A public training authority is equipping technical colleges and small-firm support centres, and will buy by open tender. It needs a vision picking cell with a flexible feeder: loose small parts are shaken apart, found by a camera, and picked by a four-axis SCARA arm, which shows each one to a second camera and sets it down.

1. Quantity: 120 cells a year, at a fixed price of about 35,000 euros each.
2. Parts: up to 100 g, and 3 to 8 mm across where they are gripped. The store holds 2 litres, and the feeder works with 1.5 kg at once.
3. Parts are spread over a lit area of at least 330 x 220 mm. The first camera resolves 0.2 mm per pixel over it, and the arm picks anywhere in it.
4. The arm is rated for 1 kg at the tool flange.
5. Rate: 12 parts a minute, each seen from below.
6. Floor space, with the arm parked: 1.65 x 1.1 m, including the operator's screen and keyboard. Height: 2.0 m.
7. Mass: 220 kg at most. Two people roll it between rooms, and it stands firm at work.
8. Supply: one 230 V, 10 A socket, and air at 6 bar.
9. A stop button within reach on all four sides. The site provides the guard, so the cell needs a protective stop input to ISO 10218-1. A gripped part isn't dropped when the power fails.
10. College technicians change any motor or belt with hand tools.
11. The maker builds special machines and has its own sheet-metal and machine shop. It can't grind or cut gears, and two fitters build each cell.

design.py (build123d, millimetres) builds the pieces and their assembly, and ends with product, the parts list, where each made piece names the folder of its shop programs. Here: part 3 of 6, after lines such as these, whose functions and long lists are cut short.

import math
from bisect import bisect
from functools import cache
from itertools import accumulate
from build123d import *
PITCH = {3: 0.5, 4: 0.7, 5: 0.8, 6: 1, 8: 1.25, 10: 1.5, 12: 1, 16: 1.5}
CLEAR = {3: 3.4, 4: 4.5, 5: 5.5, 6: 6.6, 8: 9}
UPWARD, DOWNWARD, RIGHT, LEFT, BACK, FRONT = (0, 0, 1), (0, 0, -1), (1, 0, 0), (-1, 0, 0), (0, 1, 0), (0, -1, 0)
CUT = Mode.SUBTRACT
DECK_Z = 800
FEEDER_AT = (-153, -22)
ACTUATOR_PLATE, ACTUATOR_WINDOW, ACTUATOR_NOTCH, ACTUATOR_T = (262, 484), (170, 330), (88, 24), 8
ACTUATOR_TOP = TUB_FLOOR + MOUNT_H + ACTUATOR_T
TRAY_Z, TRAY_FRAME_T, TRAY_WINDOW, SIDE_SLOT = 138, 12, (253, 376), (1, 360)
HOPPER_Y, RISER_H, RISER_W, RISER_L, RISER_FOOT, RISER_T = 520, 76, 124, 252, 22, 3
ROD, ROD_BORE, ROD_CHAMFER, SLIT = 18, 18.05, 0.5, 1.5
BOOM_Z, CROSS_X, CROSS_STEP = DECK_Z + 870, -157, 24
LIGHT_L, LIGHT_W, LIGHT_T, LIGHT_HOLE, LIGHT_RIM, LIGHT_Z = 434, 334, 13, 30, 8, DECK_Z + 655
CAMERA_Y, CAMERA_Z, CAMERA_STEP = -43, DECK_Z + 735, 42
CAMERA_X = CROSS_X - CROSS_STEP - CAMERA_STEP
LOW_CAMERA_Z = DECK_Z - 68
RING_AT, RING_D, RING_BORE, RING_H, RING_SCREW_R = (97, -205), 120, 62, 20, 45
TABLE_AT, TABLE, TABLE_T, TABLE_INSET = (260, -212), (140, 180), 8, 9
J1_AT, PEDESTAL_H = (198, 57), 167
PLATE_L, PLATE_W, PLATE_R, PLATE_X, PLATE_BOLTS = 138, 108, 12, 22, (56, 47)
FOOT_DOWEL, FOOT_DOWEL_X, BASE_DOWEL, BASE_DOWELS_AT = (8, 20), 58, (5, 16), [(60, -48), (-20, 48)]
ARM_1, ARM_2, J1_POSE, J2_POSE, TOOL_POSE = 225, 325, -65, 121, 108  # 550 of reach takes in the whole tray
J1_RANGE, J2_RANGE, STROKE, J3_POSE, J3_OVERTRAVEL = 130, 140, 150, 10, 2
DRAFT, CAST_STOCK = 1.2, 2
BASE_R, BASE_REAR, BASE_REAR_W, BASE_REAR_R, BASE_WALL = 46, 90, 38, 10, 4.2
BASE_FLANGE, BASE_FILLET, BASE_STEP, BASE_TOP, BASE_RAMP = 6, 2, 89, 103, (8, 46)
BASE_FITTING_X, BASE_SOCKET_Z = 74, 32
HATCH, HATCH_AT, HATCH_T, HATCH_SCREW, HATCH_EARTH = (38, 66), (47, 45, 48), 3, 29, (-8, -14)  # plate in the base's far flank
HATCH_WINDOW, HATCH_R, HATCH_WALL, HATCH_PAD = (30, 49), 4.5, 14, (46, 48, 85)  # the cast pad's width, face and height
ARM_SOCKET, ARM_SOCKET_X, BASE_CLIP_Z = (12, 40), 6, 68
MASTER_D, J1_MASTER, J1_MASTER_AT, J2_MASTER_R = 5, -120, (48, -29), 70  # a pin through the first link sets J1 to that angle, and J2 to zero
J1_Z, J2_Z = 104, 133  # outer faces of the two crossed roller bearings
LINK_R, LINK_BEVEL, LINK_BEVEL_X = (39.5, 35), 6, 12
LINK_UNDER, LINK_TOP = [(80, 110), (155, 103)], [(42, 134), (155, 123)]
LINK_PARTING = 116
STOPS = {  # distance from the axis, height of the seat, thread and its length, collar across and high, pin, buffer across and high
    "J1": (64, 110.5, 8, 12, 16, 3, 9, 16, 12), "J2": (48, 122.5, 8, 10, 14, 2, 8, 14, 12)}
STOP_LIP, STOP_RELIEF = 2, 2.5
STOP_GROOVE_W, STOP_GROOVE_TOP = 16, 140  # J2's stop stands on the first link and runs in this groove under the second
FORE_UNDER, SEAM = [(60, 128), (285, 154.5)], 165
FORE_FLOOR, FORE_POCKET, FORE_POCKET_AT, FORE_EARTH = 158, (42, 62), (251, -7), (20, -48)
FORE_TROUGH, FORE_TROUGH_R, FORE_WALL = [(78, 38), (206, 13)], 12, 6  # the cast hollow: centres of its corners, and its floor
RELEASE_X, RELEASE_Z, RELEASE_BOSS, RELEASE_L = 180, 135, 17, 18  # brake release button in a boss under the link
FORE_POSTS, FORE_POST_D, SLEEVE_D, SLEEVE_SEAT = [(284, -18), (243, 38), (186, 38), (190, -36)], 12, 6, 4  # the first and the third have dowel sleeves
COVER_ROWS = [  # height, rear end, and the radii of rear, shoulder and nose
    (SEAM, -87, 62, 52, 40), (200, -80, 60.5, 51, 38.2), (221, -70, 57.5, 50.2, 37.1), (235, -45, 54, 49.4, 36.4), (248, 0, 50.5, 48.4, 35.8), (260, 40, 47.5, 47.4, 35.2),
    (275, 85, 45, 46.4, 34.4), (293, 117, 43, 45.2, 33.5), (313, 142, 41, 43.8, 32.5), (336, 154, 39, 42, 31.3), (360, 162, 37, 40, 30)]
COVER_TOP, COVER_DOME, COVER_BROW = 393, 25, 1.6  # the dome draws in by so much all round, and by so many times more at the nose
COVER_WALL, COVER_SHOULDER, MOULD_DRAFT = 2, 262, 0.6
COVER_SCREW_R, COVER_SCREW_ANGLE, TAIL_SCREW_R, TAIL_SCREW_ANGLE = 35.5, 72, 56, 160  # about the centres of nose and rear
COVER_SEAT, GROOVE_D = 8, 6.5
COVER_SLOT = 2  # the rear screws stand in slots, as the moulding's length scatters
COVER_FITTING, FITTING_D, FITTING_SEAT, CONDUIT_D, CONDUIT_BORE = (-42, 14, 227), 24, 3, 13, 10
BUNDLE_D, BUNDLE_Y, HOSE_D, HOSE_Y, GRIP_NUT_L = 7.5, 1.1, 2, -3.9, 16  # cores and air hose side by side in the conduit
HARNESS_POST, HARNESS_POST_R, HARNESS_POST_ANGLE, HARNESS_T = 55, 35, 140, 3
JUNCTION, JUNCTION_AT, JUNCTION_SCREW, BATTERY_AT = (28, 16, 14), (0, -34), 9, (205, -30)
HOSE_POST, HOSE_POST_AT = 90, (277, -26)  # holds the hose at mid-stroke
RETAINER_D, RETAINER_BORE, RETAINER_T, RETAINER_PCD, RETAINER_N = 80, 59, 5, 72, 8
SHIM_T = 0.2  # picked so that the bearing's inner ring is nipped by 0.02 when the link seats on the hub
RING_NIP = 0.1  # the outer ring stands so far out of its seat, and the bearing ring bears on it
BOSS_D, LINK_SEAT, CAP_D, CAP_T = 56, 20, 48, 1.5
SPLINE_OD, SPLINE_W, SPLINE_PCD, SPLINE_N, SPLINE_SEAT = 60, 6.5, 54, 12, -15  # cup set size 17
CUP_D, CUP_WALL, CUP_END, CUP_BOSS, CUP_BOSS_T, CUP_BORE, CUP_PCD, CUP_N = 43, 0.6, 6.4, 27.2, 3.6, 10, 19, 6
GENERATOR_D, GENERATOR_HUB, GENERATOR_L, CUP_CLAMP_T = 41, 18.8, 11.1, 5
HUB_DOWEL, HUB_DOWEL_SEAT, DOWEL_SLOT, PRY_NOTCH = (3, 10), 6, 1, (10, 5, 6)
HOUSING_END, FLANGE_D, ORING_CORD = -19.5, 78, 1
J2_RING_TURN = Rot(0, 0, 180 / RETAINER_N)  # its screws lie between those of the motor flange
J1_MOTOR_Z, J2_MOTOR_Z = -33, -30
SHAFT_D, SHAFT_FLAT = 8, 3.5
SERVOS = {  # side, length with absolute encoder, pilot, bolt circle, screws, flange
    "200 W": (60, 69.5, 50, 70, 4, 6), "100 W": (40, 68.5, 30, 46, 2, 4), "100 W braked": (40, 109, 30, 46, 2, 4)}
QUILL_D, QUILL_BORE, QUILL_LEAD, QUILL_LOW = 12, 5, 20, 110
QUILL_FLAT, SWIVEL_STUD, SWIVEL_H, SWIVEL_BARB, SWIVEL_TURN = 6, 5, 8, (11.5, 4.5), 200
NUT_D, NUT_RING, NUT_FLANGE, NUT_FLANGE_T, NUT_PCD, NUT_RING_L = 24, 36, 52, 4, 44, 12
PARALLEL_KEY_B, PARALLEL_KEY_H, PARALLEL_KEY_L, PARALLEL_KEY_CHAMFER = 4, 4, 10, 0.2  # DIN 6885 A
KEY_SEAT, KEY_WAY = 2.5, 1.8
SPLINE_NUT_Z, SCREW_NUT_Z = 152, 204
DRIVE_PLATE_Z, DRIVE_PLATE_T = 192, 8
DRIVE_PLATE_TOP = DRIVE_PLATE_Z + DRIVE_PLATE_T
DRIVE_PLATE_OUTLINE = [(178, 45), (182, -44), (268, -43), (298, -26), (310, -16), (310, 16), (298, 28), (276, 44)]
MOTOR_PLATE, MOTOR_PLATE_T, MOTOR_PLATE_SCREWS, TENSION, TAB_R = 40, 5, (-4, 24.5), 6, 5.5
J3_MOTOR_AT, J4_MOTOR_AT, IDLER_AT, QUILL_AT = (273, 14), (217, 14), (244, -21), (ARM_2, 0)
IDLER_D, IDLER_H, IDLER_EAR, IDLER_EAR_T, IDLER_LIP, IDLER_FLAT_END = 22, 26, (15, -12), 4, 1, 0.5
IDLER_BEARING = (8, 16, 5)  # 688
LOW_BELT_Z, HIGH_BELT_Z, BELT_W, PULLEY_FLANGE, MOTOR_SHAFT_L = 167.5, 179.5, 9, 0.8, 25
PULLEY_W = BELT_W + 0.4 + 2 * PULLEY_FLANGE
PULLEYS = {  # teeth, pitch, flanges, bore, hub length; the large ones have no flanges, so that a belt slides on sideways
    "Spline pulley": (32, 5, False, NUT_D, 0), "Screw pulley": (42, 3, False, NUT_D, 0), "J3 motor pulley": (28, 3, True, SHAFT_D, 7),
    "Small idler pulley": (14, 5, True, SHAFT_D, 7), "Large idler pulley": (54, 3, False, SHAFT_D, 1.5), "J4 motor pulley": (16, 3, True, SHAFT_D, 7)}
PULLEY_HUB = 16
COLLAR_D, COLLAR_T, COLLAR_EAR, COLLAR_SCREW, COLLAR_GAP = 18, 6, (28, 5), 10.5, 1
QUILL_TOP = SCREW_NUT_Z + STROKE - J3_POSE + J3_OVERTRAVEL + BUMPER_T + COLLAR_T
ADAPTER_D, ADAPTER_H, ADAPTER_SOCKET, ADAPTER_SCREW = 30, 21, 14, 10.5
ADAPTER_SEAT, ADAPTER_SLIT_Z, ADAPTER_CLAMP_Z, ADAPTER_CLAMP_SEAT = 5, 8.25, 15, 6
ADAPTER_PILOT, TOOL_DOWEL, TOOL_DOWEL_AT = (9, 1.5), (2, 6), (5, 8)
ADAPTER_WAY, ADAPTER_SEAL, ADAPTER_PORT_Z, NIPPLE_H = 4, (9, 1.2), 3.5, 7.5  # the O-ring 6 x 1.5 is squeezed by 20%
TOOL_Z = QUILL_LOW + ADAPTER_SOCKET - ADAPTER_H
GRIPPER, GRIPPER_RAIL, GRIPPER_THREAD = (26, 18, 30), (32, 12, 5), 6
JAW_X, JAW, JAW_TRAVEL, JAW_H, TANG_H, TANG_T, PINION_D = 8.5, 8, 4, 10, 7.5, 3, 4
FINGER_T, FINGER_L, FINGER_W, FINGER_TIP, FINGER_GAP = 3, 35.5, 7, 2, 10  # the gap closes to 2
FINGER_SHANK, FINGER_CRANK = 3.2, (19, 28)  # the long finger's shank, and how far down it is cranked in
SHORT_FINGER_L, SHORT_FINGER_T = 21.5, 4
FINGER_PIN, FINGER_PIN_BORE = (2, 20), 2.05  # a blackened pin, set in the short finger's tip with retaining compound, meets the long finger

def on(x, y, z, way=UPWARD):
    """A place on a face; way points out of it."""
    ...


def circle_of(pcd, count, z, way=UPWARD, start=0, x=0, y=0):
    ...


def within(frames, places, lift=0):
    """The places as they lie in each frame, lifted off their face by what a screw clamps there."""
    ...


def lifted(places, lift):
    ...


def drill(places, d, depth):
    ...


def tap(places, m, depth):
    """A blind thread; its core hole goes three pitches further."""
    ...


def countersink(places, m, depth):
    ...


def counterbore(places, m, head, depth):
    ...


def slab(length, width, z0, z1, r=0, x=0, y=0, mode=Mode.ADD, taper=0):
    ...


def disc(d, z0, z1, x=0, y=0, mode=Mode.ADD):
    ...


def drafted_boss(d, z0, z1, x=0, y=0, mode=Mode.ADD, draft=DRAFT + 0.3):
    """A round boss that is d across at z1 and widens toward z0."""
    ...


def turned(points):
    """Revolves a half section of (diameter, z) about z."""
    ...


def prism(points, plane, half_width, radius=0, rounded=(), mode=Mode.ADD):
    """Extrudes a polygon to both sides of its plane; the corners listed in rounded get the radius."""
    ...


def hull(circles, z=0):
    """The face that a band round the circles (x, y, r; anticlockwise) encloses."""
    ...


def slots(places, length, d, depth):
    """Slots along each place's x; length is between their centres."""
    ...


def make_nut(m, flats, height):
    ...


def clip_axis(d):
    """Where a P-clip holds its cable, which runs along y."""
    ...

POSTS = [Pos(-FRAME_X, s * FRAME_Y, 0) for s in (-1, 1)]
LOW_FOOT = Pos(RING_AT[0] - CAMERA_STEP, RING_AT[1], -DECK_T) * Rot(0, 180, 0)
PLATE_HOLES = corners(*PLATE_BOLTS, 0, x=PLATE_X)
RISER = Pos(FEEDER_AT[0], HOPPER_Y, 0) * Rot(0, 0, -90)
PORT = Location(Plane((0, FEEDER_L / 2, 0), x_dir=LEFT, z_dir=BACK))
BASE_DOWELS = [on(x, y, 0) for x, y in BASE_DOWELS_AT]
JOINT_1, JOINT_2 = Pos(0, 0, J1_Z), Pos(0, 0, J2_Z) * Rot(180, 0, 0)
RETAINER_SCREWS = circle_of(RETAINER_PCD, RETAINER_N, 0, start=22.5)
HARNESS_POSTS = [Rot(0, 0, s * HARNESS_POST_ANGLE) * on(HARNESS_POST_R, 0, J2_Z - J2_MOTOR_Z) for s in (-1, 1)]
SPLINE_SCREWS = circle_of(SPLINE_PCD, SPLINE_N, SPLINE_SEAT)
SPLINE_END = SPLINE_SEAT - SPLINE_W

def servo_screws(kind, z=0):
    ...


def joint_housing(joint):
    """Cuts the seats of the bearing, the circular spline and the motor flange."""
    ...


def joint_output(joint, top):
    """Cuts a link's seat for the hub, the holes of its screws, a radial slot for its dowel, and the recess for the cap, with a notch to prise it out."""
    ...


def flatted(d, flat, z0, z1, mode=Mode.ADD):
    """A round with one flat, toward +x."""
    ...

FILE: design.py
def make_wave_generator():
    with BuildPart() as plug:
        disc(GENERATOR_D, SPLINE_END + 0.3, SPLINE_SEAT)
        disc(GENERATOR_HUB, SPLINE_SEAT - GENERATOR_L, SPLINE_SEAT)
        with BuildSketch(Plane.XY.offset(SPLINE_SEAT)):
            Circle(GENERATOR_D / 2 - 1.4)
            Circle(GENERATOR_D / 2 - 4, mode=CUT)
        extrude(amount=-2, mode=CUT)
        flatted(SHAFT_D, SHAFT_FLAT, SPLINE_SEAT - GENERATOR_L, SPLINE_SEAT, CUT)
    return plug.part


def make_motor_flange(kind, face):
    """J1's wave generator passes its bore. J2's doesn't, so that flange has screws of its own, and lifts out with motor and generator while the bearing stays clamped."""
    pilot, groove, step = SERVOS[kind][2], SPLINE_OD + 2.7 * ORING_CORD, HOUSING_END - 0.75 * ORING_CORD
    way = [(CUP_D + 1, SPLINE_END - 1), (pilot, SPLINE_END - 1)] if pilot < CUP_D else [(CUP_D + 1, face + 3.5), (pilot, face + 3.5)]
    with BuildPart() as flange:
        turned([(pilot, face), (FLANGE_D, face), (FLANGE_D, HOUSING_END), (groove, HOUSING_END), (groove, step), (SPLINE_OD, step), (SPLINE_OD, SPLINE_END), (CUP_D + 1, SPLINE_END), *way])
        drill(lifted(RETAINER_SCREWS, HOUSING_END), CLEAR[3] if pilot < CUP_D else 3, HOUSING_END - face)
        if pilot < CUP_D:
            drill(lifted(SPLINE_SCREWS, -SPLINE_W), 3, SPLINE_END - face)
            drill(servo_screws(kind, face), 4, SPLINE_END - face)
            drill(within(JOINT_2.inverse(), HARNESS_POSTS), 4, HOUSING_END - face)
        else:
            tap(lifted(SPLINE_SCREWS, -SPLINE_W), 3, 7)
            tap(servo_screws(kind, face), 4, 8)
    return flange.part


def make_oring(bore, cord):
    with BuildPart() as ring:
        with BuildSketch(Plane.XZ):
            with Locations(((bore + cord) / 2, 0)):
                Circle(cord / 2)
        revolve(axis=Axis.Z)
    return ring.part


def make_servo_case(kind):
    """Its flange's face is z = 0, and the shaft points up."""
    side, length, pilot, pcd, count, flange = SERVOS[kind]
    with BuildPart() as case:
        slab(side, side, 14 - length, 0, 0.16 * side + 1 if count > 2 else 3)
        slab(side - 2, side - 2, -length, 14 - length, side / 4)
        drill([p * Pos(0, 0, length) for p in circle_of(pcd + 3, 4, 0, DOWNWARD, 45)], 12, length - flange)
        disc(pilot, 0, 2.5)
        for z in (7 - length, 24 - length):
            with Locations((side / 2 + 1.5, 0, z)):
                Box(7, 14, 11)  # plugs of the encoder and the windings
        drill(servo_screws(kind, -flange), CLEAR[4], flange)
        disc(11.2, -30, 2.5, mode=CUT)
    return case.part


def make_servo_shaft(length, shoulder, tapped=False):
    with BuildPart() as shaft:
        disc(11, -29.9, shoulder)
        flatted(SHAFT_D, SHAFT_FLAT, shoulder, length)
        if tapped:
            disc(4, length - 8, length, mode=CUT)
    return shaft.part


def joint_shaft(face):
    return make_servo_shaft(SPLINE_SEAT - 0.2 - face, SPLINE_SEAT - GENERATOR_L - face, True)


def make_joint_cap():
    with BuildPart() as cap:
        turned([(0, 0), (CAP_D, 0), (CAP_D, -3), (CAP_D + 0.5, -3), (CAP_D, -5), (CAP_D + 0.5, -5), (CAP_D - 1, -8), (CAP_D - 2.4, -8), (CAP_D - 2.4, -CAP_T), (0, -CAP_T)])
    return cap.part


def make_v_ring():
    """Drawn free: it is stretched over the boss, and the bearing ring presses its lip down by 0.7."""
    with BuildPart() as seal:
        turned([(BOSS_D - 1.5, 0), (BOSS_D + 4, 0), (BOSS_D + 4, 2.5), (BOSS_D + 2, 3), (BOSS_D + 7, 5.7), (BOSS_D + 5.5, 5.7), (BOSS_D - 1.5, 3.2)])
    return seal.part


# ---------------------------------------------------------------- Arm base; +x is its rear
BASE_FITTING = on(BASE_FITTING_X, 0, BASE_TOP)
BASE_SOCKET = on(BASE_REAR - (BASE_SOCKET_Z - 14) * math.tan(math.radians(DRAFT)), 0, BASE_SOCKET_Z, RIGHT)
BASE_ROOF = BASE_TOP - 6
HATCH_FACE = Location(Plane(HATCH_AT, x_dir=LEFT, z_dir=BACK))
HATCH_SCREWS = [on(0, s * HATCH_SCREW, 0) for s in (-1, 1)]
HATCH_PORT = HATCH_FACE * Pos(ARM_SOCKET_X, 0, HATCH_T)
BASE_CLIP_D = BUNDLE_D - 0.5
BASE_CLIP = Pos(BASE_REAR - BASE_WALL, 0, 0) * Rot(0, -DRAFT, 0) * Location(Plane((0, -clip_axis(BASE_CLIP_D).position.X, BASE_CLIP_Z), x_dir=BACK, z_dir=LEFT))  # on the rear wall, inside
BASE_CLIP_SCREW = BASE_CLIP * on(0, 0, -BASE_WALL, DOWNWARD)
BASE_MASTER = Rot(0, 0, 180 + J1_MASTER) * on(*J1_MASTER_AT, BASE_TOP)


def base_plan(inset):
    x, y = BASE_REAR - BASE_REAR_R, BASE_REAR_W - BASE_REAR_R
    return hull([(0, 0, BASE_R - inset), (x, -y, BASE_REAR_R - inset), (x, y, BASE_REAR_R - inset)])


def base_outside(stock=0):
    """With stock, the top that is milled stands that much proud."""
    with BuildPart() as base:
        extrude(base_plan(0), amount=BASE_TOP, taper=DRAFT)
        prism([(-60, BASE_STEP), (BASE_RAMP[0], BASE_STEP), (BASE_RAMP[1], BASE_TOP), (BASE_RAMP[1], BASE_TOP + 5), (-60, BASE_TOP + 5)], Plane.XZ, 60, 50, [1], CUT)
        drafted_boss(RETAINER_D, BASE_STEP - 2, J1_Z + stock)
        slab(HATCH_PAD[0], HATCH_PAD[1] / 2, 0, HATCH_PAD[2], 4, HATCH_AT[0], 0.75 * HATCH_PAD[1], taper=DRAFT)
        slab(PLATE_L + 4 * BASE_FILLET, PLATE_W + 4 * BASE_FILLET, 0, BASE_FLANGE, PLATE_R, PLATE_X)
        fillet(base.faces().filter_by(Plane.XY).sort_by(Axis.Z)[1].inner_wires()[0].edges(), BASE_FILLET)
        slab(PLATE_L, PLATE_W, 0, J1_Z + 2 * CAST_STOCK, PLATE_R, PLATE_X, mode=Mode.INTERSECT, taper=DRAFT)  # the foot ends flush with the pedestal's top
    return base.part


def base_room():
    shoulder = J1_Z + HOUSING_END - CAST_STOCK
    with BuildPart() as room:
        extrude(base_plan(BASE_WALL), amount=BASE_ROOF, taper=DRAFT)
        prism([(-60, shoulder), (BASE_R - 2, shoulder), (BASE_R + 2, BASE_TOP), (-60, BASE_TOP)], Plane.XZ, 60, 3, [1], CUT)
        drafted_boss(MASTER_D + 7, BASE_TOP, BASE_ROOF - 4, BASE_MASTER.position.X, BASE_MASTER.position.Y, CUT)
    return room.part


def make_arm_base():
    with BuildPart() as base:
        add(base_outside())
        add(base_room(), mode=CUT)
        joint_housing(JOINT_1)
        drill(within(JOINT_1, RETAINER_SCREWS), CLEAR[3], -HOUSING_END)
        drill(lifted(PLATE_HOLES, BASE_FLANGE), CLEAR[8], BASE_FLANGE)
        drill(lifted(BASE_DOWELS, BASE_FLANGE), BASE_DOWEL[0], BASE_FLANGE)
        drill([BASE_MASTER], MASTER_D, 6)
        for (width, height), depth in (((HATCH[0] + 1, HATCH[1] + 1), 2 * HATCH_T), (HATCH_WINDOW, -HATCH_WALL)):
            with BuildSketch(Plane(HATCH_FACE)):
                RectangleRounded(width, height, HATCH_R)
            extrude(amount=depth, mode=CUT)
        drill(within(HATCH_FACE, HATCH_SCREWS), 3, HATCH_WALL)
        drill([BASE_CLIP_SCREW * Pos(0, 0, 1)], CLEAR[4], BASE_WALL + 2)
        drill([BASE_FITTING], 16, BASE_TOP - BASE_ROOF)
        drill([BASE_SOCKET], 16, BASE_WALL + 2)
    return base.part


def make_base_hatch():
    """Carries the socket at which the arm parts from the cabinet's cables; its plug stands in the open."""
    with BuildPart() as hatch:
        slab(*HATCH, 0, HATCH_T, 4)
        slab(*ARM_SOCKET, 0, HATCH_T, 0, ARM_SOCKET_X, mode=CUT)
        countersink(lifted(HATCH_SCREWS, HATCH_T), 3, HATCH_T)
        drill([on(*HATCH_EARTH, HATCH_T)], 4, HATCH_T)
    return hatch.part


def make_base_socket():
    with BuildPart() as socket:
        turned([(0, -8), (16, -8), (16, 0), (28, 0), (28, 15), (24, 20), (14, 23), (0, 24)])
    return socket.part


def stop_seat(axis):
    """Both stops stand in the first link: J1's below, J2's on top."""
    reach, z = STOPS[axis][:2]
    return on(reach, 0, z, DOWNWARD) if axis == "J1" else on(ARM_1 - reach, 0, z)


def stop_thread(axis):
    m, length, collar = STOPS[axis][2:5]
    drill(lifted([stop_seat(axis)], 1), collar + 1, 1)
    tap([stop_seat(axis)], m, length + STOP_RELIEF)


def make_stop_pin(axis):
    """Its collar is drawn tight on the link and takes the bending off the stud, which goes in with thread lock."""
    _, _, m, length, collar, collar_h, pin, _, buffer_h = STOPS[axis]
    core, end = round(m - 1.5 * PITCH[m], 1), collar_h + buffer_h
    with BuildPart() as stop:
        turned([(0, -length), (m - 2, -length), (m, 1 - length), (m, -STOP_RELIEF), (core, -STOP_RELIEF), (core, 0), (collar, 0), (collar, collar_h), (pin, collar_h), (pin, end),
                (pin + 1.2, end), (pin + 1.2, end + STOP_LIP / 2), (pin - 0.8, end + STOP_LIP), (0, end + STOP_LIP)])
        for side in (-1, 1):
            slab(collar, 2, 0, collar_h, y=side * collar / 2, mode=CUT)  # for a spanner
    return stop.part


def make_stop_buffer(axis):
    """Solid; it is stretched over the pin's lip."""
    *_, collar_h, pin, d, height = STOPS[axis]
    with BuildPart() as buffer:
        turned([(pin - 0.3, collar_h), (d, collar_h), (d, collar_h + height - 1), (d - 2, collar_h + height), (pin - 0.3, collar_h + height)])
    return buffer.part


def make_battery():
    with BuildPart() as pack:
        slab(26, 15, 0, 16, 3)
    return pack.part


# ---------------------------------------------------------------- First link
LINK_JOINTS = [(JOINT_1, LINK_TOP[0][1] - J1_Z), (Pos(ARM_1, 0, 0) * JOINT_2, J2_Z - LINK_UNDER[1][1])]
LINK_BEVEL_R = LINK_BEVEL_X + LINK_R[0] - LINK_BEVEL


def ramp(points, reach, lift=0):
    """A side view that runs level before and after its two points."""
    (_, low), (_, high) = points
    return [(x, z + lift) for x, z in [(-reach, low), *points, (ARM_2 + reach, high)]]


def link_casting(stock=0):
    plan = hull([(0, 0, LINK_R[0]), (ARM_1, 0, LINK_R[1])], LINK_PARTING)
    with BuildPart() as link:
        extrude(plan, amount=30, taper=DRAFT)
        extrude(plan, amount=-30, taper=DRAFT)
        prism(ramp(LINK_UNDER, 60) + ramp(LINK_TOP, 60)[::-1], Plane.XZ, 60, 60, [1, 2, 5, 6], Mode.INTERSECT)
        for x, root, end in ((0, LINK_UNDER[0][1], J1_Z + SHIM_T - stock), (ARM_1, LINK_TOP[1][1], J2_Z - SHIM_T + stock)):
            drafted_boss(BOSS_D + 2 * stock, root, end, x) if stock else disc(BOSS_D, root, end, x)
        for axis in STOPS if stock else ():  # pads that are spot-faced for the stops
            seat = stop_seat(axis)
            drafted_boss(STOPS[axis][4] + 0.5, seat.position.Z, (seat * Pos(0, 0, stock)).position.Z, seat.position.X)
    return link.part


def make_first_link():
    with BuildPart() as link:
        add(link_casting())
        for joint, top in LINK_JOINTS:
            joint_output(joint, top)
        for axis in STOPS:
            stop_thread(axis)
        with BuildSketch(Plane((LINK_BEVEL_X, 0, LINK_TOP[0][1]), x_dir=BACK, z_dir=RIGHT)):
            Polygon((LINK_BEVEL_R - 1, 1), (LINK_BEVEL_R + LINK_BEVEL + 1, -LINK_BEVEL - 1), (LINK_BEVEL_R + LINK_BEVEL + 1, 1), align=None)
        revolve(axis=Axis((LINK_BEVEL_X, 0, 0), UPWARD), revolution_arc=180, mode=CUT)  # the bevel round the rear end, which runs out into the sides
        drill([on(x, y, LINK_TOP[0][1]) for x, y in (J1_MASTER_AT, (ARM_1 - J2_MASTER_R, 0))], MASTER_D, LINK_TOP[0][1] - LINK_UNDER[1][1])
    return link.part


# ---------------------------------------------------------------- Second link and its cover
FORE_DRAFT = DRAFT + 0.3
RELEASE = on(RELEASE_X, 0, RELEASE_Z, DOWNWARD)
SPLINE_NUT = Pos(*QUILL_AT, SPLINE_NUT_Z)
SCREW_NUT = Pos(*QUILL_AT, SCREW_NUT_Z) * Rot(180, 0, 0)
NUT_SCREWS = circle_of(NUT_PCD, 4, 0, DOWNWARD, 45)
POST_TOPS = [on(x, y, DRIVE_PLATE_Z) for x, y in FORE_POSTS]
SLEEVES = POST_TOPS[::2]
SLEEVE_LINE = Rot(0, 0, math.degrees(math.atan2(FORE_POSTS[2][1] - FORE_POSTS[0][1], FORE_POSTS[2][0] - FORE_POSTS[0][0])))
HARNESS_Z = J2_Z - J2_MOTOR_Z + HARNESS_POST
JUNCTION_SCREWS = [on(s * JUNCTION_SCREW, 0, 0) for s in (-1, 1)]
HOSE_POST_FOOT = Pos(*HOSE_POST_AT, DRIVE_PLATE_TOP) * Rot(0, 0, 90)
COVER_SCREWS = [  # x, y, the way that the groove opens, and the slot's length
    (*tuple((Pos(x, 0) * Rot(0, 0, s * turn) * Pos(r, 0)).position)[:2], s * turn, slot)
    for x, r, turn, slot in ((ARM_2, COVER_SCREW_R, COVER_SCREW_ANGLE, 0), (COVER_ROWS[0][1] + COVER_ROWS[0][2], TAIL_SCREW_R, TAIL_SCREW_ANGLE, COVER_SLOT)) for s in (1, -1)]
COVER_HOLES = [on(x, y, SEAM) for x, y, *_ in COVER_SCREWS]


def cover_outline(z, rear, tail, shoulder, nose, brow=0, count=44):
    """A smooth plan round rear, shoulder and nose; brow draws the nose back."""
    circles = [(rear + tail, 0, tail), (COVER_SHOULDER, 0, shoulder), (ARM_2 - brow, 0, nose)]
    fine = [Vector(rear, 0, z)]
    for k in range(181):
        c, s = -math.cos(math.radians(k)), math.sin(math.radians(k))
        x, y, r = max(circles, key=lambda o: o[0] * c + o[1] * s + o[2])
        fine.append(Vector(x + r * c, y + r * s, z))
    run = [0, *accumulate((b - a).length + 1e-9 for a, b in zip(fine, fine[1:]))]
    spots = [(bisect(run, s := run[-1] * k / count) - 1, s) for k in range(1, count)]
    side = [fine[i] + (fine[i + 1] - fine[i]) * ((s - run[i]) / (run[i + 1] - run[i])) for i, s in spots]
    points = [fine[0], *[Vector(p.X, -p.Y, z) for p in side], fine[-1], *side[::-1]]
    return Wire([Edge.make_spline(points, periodic=True, parameters=list(range(2 * count + 1)))])


@cache
def cover_body(wall):
    """The cover's outside, or with wall the room in it."""
    z, rear, *radii = COVER_ROWS[-1]
    crown = [(z + (COVER_TOP - z) * math.sin(a), rear + 1.1 * (e := COVER_DOME * (1 - math.cos(a))), *[r - e for r in radii], COVER_BROW * e) for a in map(math.radians, (15, 30, 45, 60, 72, 82))]
    rows = [(*row, 0) for row in COVER_ROWS] + crown
    for _ in range(3):
        rows = [rows[0], *[tuple(u + (v - u) * f for u, v in zip(a, b)) for a, b in zip(rows, rows[1:]) for f in (0.25, 0.75)], rows[-1]]
    run = [0, *accumulate(math.dist(a[:2], b[:2]) * (2.5 if a[0] > z else 1) for a, b in zip(rows, rows[1:]))]
    spots = [(min(bisect(run, s := run[-1] * k / 35), len(rows) - 1), s) for k in range(36)]
    rows = [[u + (v - u) * (s - run[i - 1]) / (run[i] - run[i - 1]) for u, v in zip(rows[i - 1], rows[i])] for i, s in spots]
    sections = []
    for k, (h, rear, *radii, brow) in enumerate(rows):
        a, b = rows[max(k - 1, 0)], rows[min(k + 1, len(rows) - 1)]
        lean = math.atan2(a[3] - b[3], b[0] - a[0])
        side, drop = wall * math.cos(lean), wall * math.sin(lean)
        back, front = [wall * math.hypot(1, slope) - drop * slope for slope in ((b[1] - a[1]) / (b[0] - a[0]), (a[4] - b[4] + b[5] - a[5]) / (b[0] - a[0]))]
        sections.append(cover_outline(h - (drop if k else 0.4 * wall), rear + back, *[r - side for r in radii], brow + front - side))
    return Solid.make_loft(sections)

def screw_groove(d, z, x, y, turn):
    """A groove that is d wide at z and opens outward, and toward the top of the cover."""
    rows = [(z + (COVER_TOP - z) * k / 8, d / 2 + (COVER_TOP - z) * k / 8 * math.tan(math.radians(MOULD_DRAFT))) for k in range(9)]
    return Solid.make_loft([Pos(x, y) * Rot(0, 0, turn) * hull([(0, 0, r), (10, 0, r)], h).outer_wire() for h, r in rows])


def cover_outside():
    x, y, z = COVER_FITTING
    with BuildPart() as cover:
        add(cover_body(0))
        drafted_boss(FITTING_D + 5, SEAM, z, x, y, draft=MOULD_DRAFT)
        drafted_boss(FITTING_D + 2, z + 40, z, x, y, CUT, MOULD_DRAFT)
        for u, v, turn, slot in COVER_SCREWS:
            add(screw_groove(GROOVE_D + slot, SEAM + COVER_SEAT, u, v, turn), mode=CUT)
    return cover.part


def cover_room():
    """What the mould's core leaves: the inside, the holes, and the bore by which the cover slides up the conduit."""
    x, y, z = COVER_FITTING
    with BuildPart() as room:
        add(cover_body(COVER_WALL))
        for u, v, turn, slot in COVER_SCREWS:
            add(screw_groove(GROOVE_D + slot + 2 * COVER_WALL, SEAM - 2, u, v, turn), mode=CUT)
            with BuildSketch(Plane((u, v, SEAM - 1))) as hole:
                SlotCenterToCenter(slot, CLEAR[3]) if slot else Circle(CLEAR[3] / 2)
            extrude(hole.sketch, amount=COVER_SEAT + 1)
        drafted_boss(FITTING_D + 2 + 2 * COVER_WALL, z + 40, z - FITTING_SEAT, x, y, CUT, MOULD_DRAFT)
        drafted_boss(FITTING_D + 1, SEAM - 1, z, x, y, draft=MOULD_DRAFT)
    return room.part


def make_arm_cover():
    with BuildPart() as cover:
        add(cover_outside())
        add(cover_room(), mode=CUT)
    return cover.part


def fore_trough():
    """The hollow that a core leaves in the link's middle."""
    (x0, y0), (x1, y1) = FORE_TROUGH
    reach, top = -2 * COVER_ROWS[0][1], SEAM + CAST_STOCK
    with BuildPart() as trough:
        extrude(hull([(x, y, FORE_TROUGH_R) for x, y in ((x0, -y0), (x1, -y1), (x1, y1), (x0, y0))], top), amount=top - FORE_UNDER[0][1], dir=DOWNWARD, taper=3)
        prism(ramp(FORE_UNDER, reach, FORE_WALL) + ramp(FORE_UNDER, reach, -40)[::-1], Plane.XZ, reach, mode=CUT)
        fillet(trough.faces().sort_by(Axis.Z)[0].edges(), FORE_WALL / 2)
    return trough.part


def fore_casting(stock=0):
    top, low = SEAM + stock, FORE_UNDER[0][1] - 1
    inset, reach = (SEAM - low) * math.tan(math.radians(FORE_DRAFT)), -2 * COVER_ROWS[0][1]
    rear, *radii = COVER_ROWS[0][1:]
    with BuildPart() as link:
        add(Solid.make_loft([cover_outline(low, rear + inset, *[r - inset for r in radii]), cover_outline(top, rear, *radii)]))
        prism(ramp(FORE_UNDER, reach) + ramp(FORE_UNDER, reach, -40)[::-1], Plane.XZ, reach, 40, [1, 2], CUT)
        drafted_boss(RELEASE_BOSS, RELEASE_Z + 11, RELEASE_Z, RELEASE_X)
        for x, y in FORE_POSTS:
            drafted_boss(FORE_POST_D, SEAM - 4, DRIVE_PLATE_Z + stock, x, y)
    return link.part


def stop_groove():
    """Its ends meet J2's stop."""
    swing = J2_RANGE + 0.5
    with BuildSketch() as groove:
        SlotArc(Edge.make_circle(STOPS["J2"][0], start_angle=180 - swing, end_angle=180 + swing), STOP_GROOVE_W)
    return Pos(0, 0, STOP_GROOVE_TOP) * groove.face()


def make_second_link():
    with BuildPart() as link:
        add(fore_casting())
        add(fore_trough(), mode=CUT)
        slab(*FORE_POCKET, FORE_FLOOR, SEAM, 10.5, *FORE_POCKET_AT, CUT)
        drill([JOINT_2 * Pos(0, 0, RETAINER_T)], RETAINER_D + 1, RETAINER_T)
        joint_housing(JOINT_2)
        disc(FLANGE_D + 1, J2_Z - HOUSING_END, SEAM, mode=CUT)
        tap(within(JOINT_2 * J2_RING_TURN, RETAINER_SCREWS, -RING_NIP), 3, 9.5)
        tap([p * Rot(180, 0, 0) for p in within(JOINT_2, RETAINER_SCREWS, HOUSING_END)], 3, 10.5)
        drill([RELEASE], 12, RELEASE_L)
        seat = SPLINE_NUT * Rot(180, 0, 0) * Pos(0, 0, -NUT_FLANGE_T)
        drill([seat * Pos(0, 0, CAST_STOCK)], NUT_FLANGE + 1, CAST_STOCK)
        drill([seat], NUT_RING, SEAM - seat.position.Z)
        drill(within(SPLINE_NUT, NUT_SCREWS, -NUT_FLANGE_T), 3, SEAM - seat.position.Z)
        tap(POST_TOPS, 4, 13.5)
        drill(SLEEVES, SLEEVE_D, SLEEVE_SEAT)
        extrude(stop_groove(), amount=STOP_GROOVE_TOP - FORE_UNDER[0][1], dir=DOWNWARD, mode=CUT)
        drill([on(-J2_MASTER_R, 0, FORE_UNDER[0][1], DOWNWARD)], MASTER_D, 6)
        tap([on(*FORE_EARTH, SEAM)], 4, 8)
        tap(COVER_HOLES[2:], 3, 9)
        drill(COVER_HOLES[:2], 3, SEAM - FORE_UNDER[1][1])
    return link.part


def make_harness_plate():
    """Holds the conduit and its connector on the link, so that the cover comes off with all leads in place."""
    low, high = [(p.position.X, p.position.Y, 5) for p in HARNESS_POSTS]
    (x, y), top = JUNCTION_AT, HARNESS_Z + HARNESS_T
    knee = (x - JUNCTION[0] / 2 - 2, y, 6)
    with BuildPart() as plate:
        for circles in ([low, high, (*COVER_FITTING[:2], 7)], [low, knee], [knee, (x + JUNCTION_SCREW, y, 6)]):
            extrude(hull(circles, HARNESS_Z), amount=HARNESS_T)
        disc(FITTING_D - 1, HARNESS_Z, top, *COVER_FITTING[:2])
        drill(lifted(HARNESS_POSTS, HARNESS_POST + HARNESS_T), CLEAR[4], HARNESS_T)
        drill([on(*COVER_FITTING[:2], top)], 16.4, HARNESS_T)
        drill(within(Pos(x, y, top), JUNCTION_SCREWS), CLEAR[3], HARNESS_T)
    return plate.part


def make_junction():
    """It hangs under the harness plate. The conduit's cores are drawn in with bare crimp contacts, which then latch in its lower half."""
    length, width, height = JUNCTION
    with BuildPart() as junction:
        slab(length, width, 4 - height, 0, 1)
        slab(length - 2, width - 2, -height, 0, 1)
        drill(JUNCTION_SCREWS, 3, 6)
    return junction.part


# ---------------------------------------------------------------- Joints 3 and 4
MOTOR_PLATES = [Pos(*at, DRIVE_PLATE_TOP) for at in (J3_MOTOR_AT, J4_MOTOR_AT)]
MOTOR_SEAT = Pos(0, 0, MOTOR_PLATE_T) * Rot(0, 180, 0)
MOTOR_PLATE_HOLES = [on(MOTOR_PLATE_SCREWS[0], s * MOTOR_PLATE_SCREWS[1], 0) for s in (-1, 1)]
IDLER = Pos(*IDLER_AT, DRIVE_PLATE_Z)
IDLER_HOLES = [on(s * IDLER_EAR[0], IDLER_EAR[1], DRIVE_PLATE_T) for s in (-1, 1)]
IDLER_LOW = LOW_BELT_Z - PULLEYS["Small idler pulley"][4] - DRIVE_PLATE_Z


def make_drive_plate():
    with BuildPart() as plate:
        with BuildSketch(Plane.XY.offset(DRIVE_PLATE_Z)) as plan:
            Polygon(*DRIVE_PLATE_OUTLINE, align=None)
            with Locations(QUILL_AT):
                Circle(NUT_FLANGE / 2 + 0.5)
            fillet(plan.vertices().filter_by(lambda v: v.X < QUILL_AT[0]), 4.5)
        extrude(amount=DRIVE_PLATE_T)
        drill([on(*QUILL_AT, DRIVE_PLATE_TOP)], NUT_RING, DRIVE_PLATE_T)
        slots(MOTOR_PLATES, TENSION, 33, DRIVE_PLATE_T)
        slots([on(*IDLER_AT, DRIVE_PLATE_TOP)], TENSION, IDLER_D + 0.4, DRIVE_PLATE_T)
        drill(lifted(POST_TOPS, DRIVE_PLATE_T), CLEAR[4], DRIVE_PLATE_T)
        near, far = lifted(SLEEVES, SLEEVE_SEAT)
        drill([near], SLEEVE_D, SLEEVE_SEAT)
        slots([Pos(far.position) * SLEEVE_LINE], DOWEL_SLOT, SLEEVE_D, SLEEVE_SEAT)  # the far sleeve only keeps the plate from turning
        drill(within(MOTOR_PLATES, MOTOR_PLATE_HOLES) + within(IDLER, IDLER_HOLES) + [HOSE_POST_FOOT], 4, DRIVE_PLATE_T)
        drill(within(SCREW_NUT, NUT_SCREWS, -NUT_FLANGE_T), 3, DRIVE_PLATE_T)
    return plate.part


def make_motor_plate():
    with BuildPart() as plate:
        slab(MOTOR_PLATE, MOTOR_PLATE, 0, MOTOR_PLATE_T, 3)
        slab(TENSION + 2 * TAB_R, 2 * (MOTOR_PLATE_SCREWS[1] + TAB_R), 0, MOTOR_PLATE_T, TAB_R, MOTOR_PLATE_SCREWS[0])
        disc(SERVOS["100 W"][2] + 0.2, 0, MOTOR_PLATE_T, mode=CUT)
        drill(within(MOTOR_SEAT, servo_screws("100 W")), 4, MOTOR_PLATE_T)
        slots(lifted(MOTOR_PLATE_HOLES, MOTOR_PLATE_T), TENSION, CLEAR[4], MOTOR_PLATE_T)
    return plate.part


def make_idler_housing():
    seat, x, y = IDLER_BEARING[1] - 0.01, IDLER_EAR[0] + TENSION / 2, IDLER_EAR[1]
    with BuildPart() as housing:
        disc(IDLER_D, -IDLER_LIP, IDLER_H)
        extrude(hull([(-x, y, TAB_R), (x, y, TAB_R), (0, 0, IDLER_D / 2 + 0.5)], DRIVE_PLATE_T), amount=IDLER_EAR_T)
        disc(IDLER_BEARING[1] - 2, -IDLER_LIP, 0, mode=CUT)
        disc(seat, 0, IDLER_H, mode=CUT)
        slots(lifted(IDLER_HOLES, IDLER_EAR_T), TENSION, CLEAR[4], IDLER_EAR_T)
    return housing.part


def make_idler_spacer():
    """Stands between the outer rings of the two bearings."""
    _, seat, width = IDLER_BEARING
    with BuildPart() as spacer:
        turned([(seat - 2, width), (seat - 0.1, width), (seat - 0.1, IDLER_H - width), (seat - 2, IDLER_H - width)])
    return spacer.part


def make_idler_shaft():
    with BuildPart() as shaft:
        turned([(0, IDLER_LOW), (SHAFT_D - 1, IDLER_LOW), (SHAFT_D, IDLER_LOW + 0.5), (SHAFT_D, IDLER_H), (SHAFT_D + 2.5, IDLER_H), (SHAFT_D + 2.5, IDLER_H + 2), (0, IDLER_H + 2)])
        slab(2, SHAFT_D, IDLER_LOW, IDLER_FLAT_END, x=SHAFT_FLAT + 1, mode=CUT)
    return shaft.part


def pulley_radius(name):
    """Over the teeth, where the belt's land lies."""
    teeth, pitch = PULLEYS[name][:2]
    return (teeth / math.tau - 0.127) * pitch


def pulley_screw(name):
    """The top face of the set screw, whose tip bears on the shaft's flat."""
    bore, hub = PULLEYS[name][3:]
    return on(bore / 2 - 0.5 + 4, 0, PULLEY_W + 3 if hub > 5 else PULLEY_W / 2, RIGHT)


def make_pulley(name):
    """The bore's flat, or a key, carries the torque; the set screw takes up the play."""
    (teeth, pitch, flanged, bore, hub), r = PULLEYS[name], pulley_radius(name)
    with BuildPart() as pulley:
        with BuildSketch():
            Circle(r)
            with PolarLocations(r - 0.1 * pitch, teeth):
                Circle(0.3 * pitch, mode=CUT)
        extrude(amount=PULLEY_W)
        if flanged:
            for z in (0, PULLEY_W - PULLEY_FLANGE):
                disc(2 * r + 3, z, z + PULLEY_FLANGE)
            disc(PULLEY_HUB, PULLEY_W, PULLEY_W + hub - IDLER_LIP - 0.5)
        if hub:
            disc(bore + 2.5, PULLEY_W, PULLEY_W + hub)
            flatted(bore, SHAFT_FLAT, 0, PULLEY_W + hub, CUT)
        else:
            disc(bore, 0, PULLEY_W, mode=CUT)
            slab(2 * KEY_WAY, PARALLEL_KEY_B, 0, PULLEY_W, x=-bore / 2, mode=CUT)
        drill([pulley_screw(name) * Pos(0, 0, 30)], 3, 34 + 1)
    return pulley.part


def make_belt(first, second, span):
    """From the pulley first at the origin to second along x; its teeth are drawn where it runs free."""
    pitch, a, b = PULLEYS[first][1], pulley_radius(first), pulley_radius(second)
    lean = math.asin((b - a) / span)
    with BuildPart() as belt:
        with BuildSketch(Plane.XY.offset(PULLEY_FLANGE + 0.2)):
            add(hull([(0, 0, a + 0.4 * pitch), (span, 0, b + 0.4 * pitch)]))
            add(hull([(0, 0, a), (span, 0, b)]), mode=CUT)
            free = [k * pitch for k in range(int(span / pitch)) if math.sqrt(a * pitch) < k * pitch < span * math.cos(lean) - math.sqrt(b * pitch)]
            with Locations(*[(s * math.cos(lean) - a * math.sin(lean), side * (s * math.sin(lean) + a * math.cos(lean))) for s in free for side in (-1, 1)]):
                Circle(0.29 * pitch)
        extrude(amount=BELT_W)
    return belt.part


def make_nut_ring():
    """The flanged outer ring of a rotary nut's support bearing; z = 0 is the flange's outer face."""
    with BuildPart() as ring:
        disc(NUT_FLANGE, 0, NUT_FLANGE_T)
        disc(NUT_RING, 0, NUT_RING_L)
        disc(NUT_D + 4.2, 0, NUT_RING_L, mode=CUT)
        disc(NUT_D + 7.2, 3, NUT_RING_L - 3, mode=CUT)
        drill(NUT_SCREWS, CLEAR[3], NUT_FLANGE_T)
    return ring.part


def key_seat(middle):
    """The floor of the keyway in a rotary nut."""
    return Location(Plane((KEY_SEAT - NUT_D / 2, 0, middle), x_dir=UPWARD, z_dir=LEFT))


def make_parallel_key_key():
    with BuildPart() as key:
        with BuildSketch():
            SlotOverall(PARALLEL_KEY_L, PARALLEL_KEY_B)
        extrude(amount=PARALLEL_KEY_H)
        chamfer(key.faces().sort_by(Axis.Z)[0].edges() + key.faces().sort_by(Axis.Z)[-1].edges(), PARALLEL_KEY_CHAMFER)
    return key.part


def make_rotary_nut(shoulder, splined):
    """Its pulley seats on the shoulder."""
    end = shoulder + PULLEY_W
    with BuildPart() as nut:
        flatted(NUT_D, NUT_D / 2 - 0.5, shoulder, end)
        disc(NUT_D + 4, 0, shoulder)
        disc(NUT_D + 7, 3.05, NUT_RING_L - 3.05)
        disc(QUILL_D + 0.05, 0, end, mode=CUT)
        slots(lifted([key_seat(shoulder + PULLEY_W / 2)], KEY_SEAT), PARALLEL_KEY_L - PARALLEL_KEY_B, PARALLEL_KEY_B, KEY_SEAT)
        if splined:
            for side in (-1, 1):
                disc(1.9, 0, end, 0, side * QUILL_D / 2)  # the rows of balls
    return nut.part


def make_quill():
    """Its bore carries the gripper's air. The flat is closed at both ends, so that the tool can't slide off."""
    with BuildPart() as quill:
        disc(QUILL_D, QUILL_LOW, QUILL_TOP)
        chamfer(quill.edges().filter_by(GeomType.CIRCLE), 0.5)
        disc(QUILL_BORE, QUILL_LOW, QUILL_TOP, mode=CUT)
        for side in (-1, 1):
            disc(2, QUILL_LOW, QUILL_TOP, 0, side * QUILL_D / 2, CUT)  # spline grooves; the screw's helix is left smooth
        slab(2, QUILL_D, TOOL_Z + ADAPTER_CLAMP_Z - QUILL_FLAT / 2, TOOL_Z + ADAPTER_CLAMP_Z + QUILL_FLAT / 2, x=-QUILL_D / 2, mode=CUT)
        drill([on(0, 0, QUILL_TOP)], 6, SWIVEL_STUD + 2)
    return quill.part


def make_swivel_stem():
    """It turns with the quill, whose end is z = 0."""
    with BuildPart() as stem:
        add(make_nut(2, 8, 2))
        turned([(2, -SWIVEL_STUD), (6, -SWIVEL_STUD), (6, 0), (4, 0), (4, SWIVEL_H - 1), (6, SWIVEL_H - 1), (6, SWIVEL_H), (0, SWIVEL_H), (0, SWIVEL_H - 2), (2, SWIVEL_H - 2)])
        drill([on(2, 0, SWIVEL_BARB[1], RIGHT)], 1.2, 4)
    return stem.part


def make_swivel_elbow():
    """The hose keeps it from turning, so that it isn't twisted; its seals are left out."""
    reach, z = SWIVEL_BARB
    with BuildPart() as elbow:
        disc(8, 2.05, SWIVEL_H - 1.05)
        with Locations(on(0, 0, z, RIGHT)):
            Cylinder(1.5, reach - 4.5, align=(Align.CENTER, Align.CENTER, Align.MIN))
            Cylinder(0.8, reach, align=(Align.CENTER, Align.CENTER, Align.MIN))
        disc(4.05, 0, SWIVEL_H, mode=CUT)
        drill([on(reach, 0, z, RIGHT)], 0.9, reach)
    return elbow.part


COLLAR_HOLES = [on(s * COLLAR_SCREW, COLLAR_EAR[1], COLLAR_T / 2, BACK) for s in (-1, 1)]


def make_collar():
    """One half; the screw of each half goes into the thread of the other, and the two squeeze the quill."""
    with BuildPart() as collar:
        with BuildSketch():
            Circle(COLLAR_D / 2)
            RectangleRounded(COLLAR_EAR[0], 2 * COLLAR_EAR[1], 0.5)
            Circle(QUILL_D / 2, mode=CUT)
            split(bisect_by=Plane.XZ.offset(-COLLAR_GAP / 2), keep=Keep.BOTTOM)
        extrude(amount=COLLAR_T)
        drill(COLLAR_HOLES[:1], 3, COLLAR_EAR[1])
        drill(COLLAR_HOLES[1:], CLEAR[3], COLLAR_EAR[1])
    return collar.part


# ---------------------------------------------------------------- Gripper; z = 0 is the face between adapter and gripper
ADAPTER_HOLES = [on(0, s * ADAPTER_SCREW, 0) for s in (-1, 1)]
ADAPTER_SET = on(1 - QUILL_D / 2 - 8, 0, ADAPTER_CLAMP_Z, LEFT)
ADAPTER_CLAMP = on(ADAPTER_SCREW, ADAPTER_CLAMP_SEAT, ADAPTER_CLAMP_Z, BACK)
ADAPTER_PORT = on(0.5 - ADAPTER_D / 2, 0, ADAPTER_PORT_Z, LEFT)
ADAPTER_FLOOR = ADAPTER_H - ADAPTER_SOCKET
JAW_TOP = -GRIPPER[2] - 1
JAW_LOW = -GRIPPER[2] - GRIPPER_RAIL[2] - JAW_H
FINGER_HOLES = [on(FINGER_T / 2, JAW_X, JAW_LOW + TANG_H / 2, LEFT)]
FINGER_PIN_SEAT = on((FINGER_T - SHORT_FINGER_T) / 2, (FINGER_GAP + FINGER_PIN[0]) / 2, JAW_LOW + TANG_H - SHORT_FINGER_L, DOWNWARD)
AIR_PORTS = [Location(Plane((0, -GRIPPER[0] / 2, -z), x_dir=LEFT, z_dir=FRONT)) for z in (10, 20)]
AIR_BARB = on(9, 0, 5, RIGHT)


def adapter_blank():
    (pilot, pilot_h), (seal, seal_h), bore = ADAPTER_PILOT, ADAPTER_SEAL, QUILL_D + 0.02
    with BuildPart() as blank:
        turned([(0, -pilot_h), (pilot - 0.6, -pilot_h), (pilot - 0.02, 0.3 - pilot_h), (pilot - 0.02, 0), (ADAPTER_D - 1, 0), (ADAPTER_D, 0.5), (ADAPTER_D, ADAPTER_H - 0.5), (ADAPTER_D - 1, ADAPTER_H),
                (QUILL_D + 1, ADAPTER_H), (bore, ADAPTER_H - 0.5), (bore, ADAPTER_FLOOR), (seal, ADAPTER_FLOOR), (seal, ADAPTER_FLOOR - seal_h), (ADAPTER_WAY, ADAPTER_FLOOR - seal_h),
                (ADAPTER_WAY, ADAPTER_PORT_Z - 2), (0, ADAPTER_PORT_Z - 2)])
    return blank.part


def make_adapter():
    """A slit clamp: its M4 screw at 3 kN holds 8 N m, twice J4's peak. The set screw only clocks it on the quill's flat. A pilot and a dowel locate the gripper."""
    with BuildPart() as adapter:
        add(adapter_blank())
        counterbore(lifted(ADAPTER_HOLES, ADAPTER_H), 3, ADAPTER_H - ADAPTER_SEAT, ADAPTER_H)
        drill([on(*TOOL_DOWEL_AT, 0, DOWNWARD)], TOOL_DOWEL[0], TOOL_DOWEL[1] / 2 + 1)
        drill([ADAPTER_SET * Pos(0, 0, 2)], 4, ADAPTER_D / 2)
        drill([ADAPTER_PORT * Pos(0, 0, 1)], 5.5, 1)
        tap([ADAPTER_PORT], 3, 4.5)
        drill([ADAPTER_PORT], 3 - PITCH[3], ADAPTER_D / 2 - 0.5)
        drill([ADAPTER_CLAMP], 4, ADAPTER_D)
        counterbore([ADAPTER_CLAMP * Pos(0, 0, ADAPTER_D / 2)], 4, ADAPTER_D / 2, ADAPTER_D / 2 + ADAPTER_CLAMP_SEAT)
        slab(ADAPTER_D / 2, SLIT, 0, ADAPTER_H, x=(QUILL_D - 1) / 2 + ADAPTER_D / 4, mode=CUT)
        slab(ADAPTER_D / 2, ADAPTER_D, ADAPTER_SLIT_Z - SLIT / 2, ADAPTER_SLIT_Z + SLIT / 2, x=ADAPTER_D / 4 + 1, mode=CUT)  # frees the clamp's jaws from the floor
    return adapter.part


def make_gripper_body():
    """The jaws run along y in a T-slot. Air comes in at the upper port, and the spring's room breathes through the lower one."""
    (length, width, height), (rail, rail_w, rail_h) = GRIPPER, GRIPPER_RAIL
    with BuildPart() as body:
        slab(width, length, -height, 0, 2)
        slab(rail_w, rail, -height - rail_h, -height, 1)
        slab(8.1, 2 * JAW_X + 1, JAW_TOP, JAW_TOP + 2.05, mode=CUT)
        for side in (-1, 1):
            way = JAW + JAW_TRAVEL
            slab(8.1, way, JAW_TOP - 2.05, JAW_TOP + 0.05, y=side * (JAW_X - JAW_TRAVEL / 2), mode=CUT)
            slab(5.1, way, -height - rail_h, JAW_TOP, y=side * (JAW_X - JAW_TRAVEL / 2), mode=CUT)
            for y in (-5, 5):
                slab(3, 3, -height, -3, 0, side * width / 2, y, CUT)  # sensor grooves
            drill([on(side * width / 2, 0, -z, (side, 0, 0)) for z in (8, 22)], 2.5, 3)  # holes for side mounting
        disc(2.05, JAW_TOP + 2, JAW_TOP + 8.05, mode=CUT)
        drill(ADAPTER_HOLES, 3, GRIPPER_THREAD)
        drill(AIR_PORTS, 5, 4)
        drill([on(0, 0, 0)], ADAPTER_PILOT[0], ADAPTER_PILOT[1] + 0.5)
        slots([Pos(*TOOL_DOWEL_AT) * Rot(0, 0, math.degrees(math.atan2(*TOOL_DOWEL_AT[::-1])))], DOWEL_SLOT, TOOL_DOWEL[0], TOOL_DOWEL[1] / 2)
    return body.part


def make_jaw():
    with BuildPart() as jaw:
        slab(8, JAW, JAW_TOP - 2, JAW_TOP, y=JAW_X)
        slab(1.9, JAW_X + 1, JAW_TOP, JAW_TOP + 2, x=PINION_D / 2 + 1, y=JAW_X / 2 - 0.5)  # its rack, drawn smooth
        slab(5, JAW, JAW_LOW + JAW_H - 0.5, JAW_TOP, y=JAW_X)
        slab(FINGER_T + 2 * TANG_T, JAW, JAW_LOW + TANG_H, JAW_LOW + JAW_H - 0.5, y=JAW_X)
        slab(TANG_T, JAW, JAW_LOW, JAW_LOW + TANG_H, x=(FINGER_T + TANG_T) / 2, y=JAW_X)
        drill(FINGER_HOLES, 3, TANG_T)
    return jaw.part


def make_gripper_pinion():
    with BuildPart() as pinion:
        turned([(0, JAW_TOP + 0.05), (PINION_D, JAW_TOP + 0.05), (PINION_D, JAW_TOP + 2), (2, JAW_TOP + 2), (2, JAW_TOP + 8), (0, JAW_TOP + 8)])
    return pinion.part


def make_finger():
    """The long, cranked one. It stands on edge, and butts against the jaw's shoulder."""
    top, inner, outer, (knee, toe) = JAW_LOW + TANG_H, FINGER_GAP / 2, FINGER_GAP / 2 + FINGER_W, FINGER_CRANK
    with BuildPart() as finger:
        prism([(inner, top), (inner, JAW_LOW), (outer - FINGER_SHANK, JAW_LOW - 3), (outer - FINGER_SHANK, top - knee), (inner, top - toe), (inner, top - FINGER_L), (inner + FINGER_TIP, top - FINGER_L),
               (inner + FINGER_TIP + 0.5, top - toe - 1), (outer, top - knee - 1), (outer, top)], Plane.YZ, FINGER_T / 2, 3, [2, 3, 7, 8])
        drill(lifted(FINGER_HOLES, FINGER_T), CLEAR[3], FINGER_T)
    return finger.part


def make_short_finger():
    top, outer, (x, y, _) = JAW_LOW + TANG_H, FINGER_GAP / 2 + FINGER_W, FINGER_PIN_SEAT.position
    inner, side = y - SHORT_FINGER_T / 2, y + SHORT_FINGER_T / 2
    with BuildPart() as finger:
        prism([(inner, top), (inner, top - SHORT_FINGER_L), (side, top - SHORT_FINGER_L), (side, JAW_LOW - 3), (outer, JAW_LOW), (outer, top)], Plane.YZ.offset(x), SHORT_FINGER_T / 2, 3, [3])
        drill(lifted(FINGER_HOLES, SHORT_FINGER_T), CLEAR[3], SHORT_FINGER_T)
        drill([FINGER_PIN_SEAT], FINGER_PIN_BORE, FINGER_PIN[1] + SHORT_FINGER_L - FINGER_L + 1)
    return finger.part


def make_hose_nipple():
    with BuildPart() as nipple:
        turned([(0.8, -3), (3, -3), (3, 0), (5, 0), (5, 3), (1.3, 3), (1.3, NIPPLE_H - 2), (1.7, NIPPLE_H - 2), (1.2, NIPPLE_H), (0.8, NIPPLE_H)])
    return nipple.part


def make_air_fitting(barbed):
    """A needle throttle under a knob; the hose comes to a barb in its side, or it vents there."""
    with BuildPart() as fitting:
        turned([(0, -3.5), (5, -3.5), (5, 0), (8, 0), (8, 10), (4, 10), (4, 12), (6, 12), (6, 16), (0, 16)])
        if barbed:
            with Locations(AIR_BARB):
                Cylinder(0.8, 6, align=(Align.CENTER, Align.CENTER, Align.MAX))
        drill([AIR_BARB], 0.9, AIR_BARB.position.X)
        disc(2, -3.5, 6, mode=CUT)
    return fitting.part


# ---------------------------------------------------------------- Where each copy lies, body by body
DECK = Pos(0, 0, DECK_Z)
FEEDER = DECK * Pos(*FEEDER_AT)
ACTUATORS, TRAY, PANEL = FEEDER * Pos(0, 0, ACTUATOR_TOP - ACTUATOR_T), FEEDER * Pos(0, 0, TRAY_Z), FEEDER * PORT
HOPPER = DECK * RISER * Pos(0, 0, RISER_H)
BASE = DECK * Pos(*J1_AT, PEDESTAL_H)
LINK_1 = BASE * Rot(0, 0, 180 + J1_POSE)
LINK_2 = LINK_1 * Pos(ARM_1, 0, 0) * Rot(0, 0, J2_POSE)
QUILL = LINK_2 * Pos(*QUILL_AT) * Rot(0, 0, TOOL_POSE - 90)
TOOL = QUILL * Pos(0, 0, TOOL_Z)
SWIVEL = LINK_2 * Pos(*QUILL_AT, QUILL_TOP) * Rot(0, 0, SWIVEL_TURN)
J1_FIXED, J2_FIXED = BASE * JOINT_1, LINK_2 * JOINT_2
OUTPUTS = [LINK_1 * joint for joint, _ in LINK_JOINTS]
J1_MOTOR, J2_MOTOR = J1_FIXED * Pos(0, 0, J1_MOTOR_Z), J2_FIXED * Pos(0, 0, J2_MOTOR_Z)
J3_MOTOR, J4_MOTOR = [LINK_2 * plate * MOTOR_SEAT for plate in MOTOR_PLATES]
SPLINE_ROTOR = QUILL * Pos(0, 0, SPLINE_NUT_Z)
LIGHT = Pos(CAMERA_X, CAMERA_Y, LIGHT_Z)
CAMERAS = [Pos(CROSS_X - CROSS_STEP, CAMERA_Y, CAMERA_Z) * Rot(0, -90, 0), Pos(RING_AT[0] - CAMERA_STEP, RING_AT[1], LOW_CAMERA_Z) * Rot(0, 90, 0)]
RING, TABLE_SPOT = DECK * Pos(*RING_AT), DECK * Pos(*TABLE_AT)
FEET = [DECK * p for p in POSTS + [LOW_FOOT]]
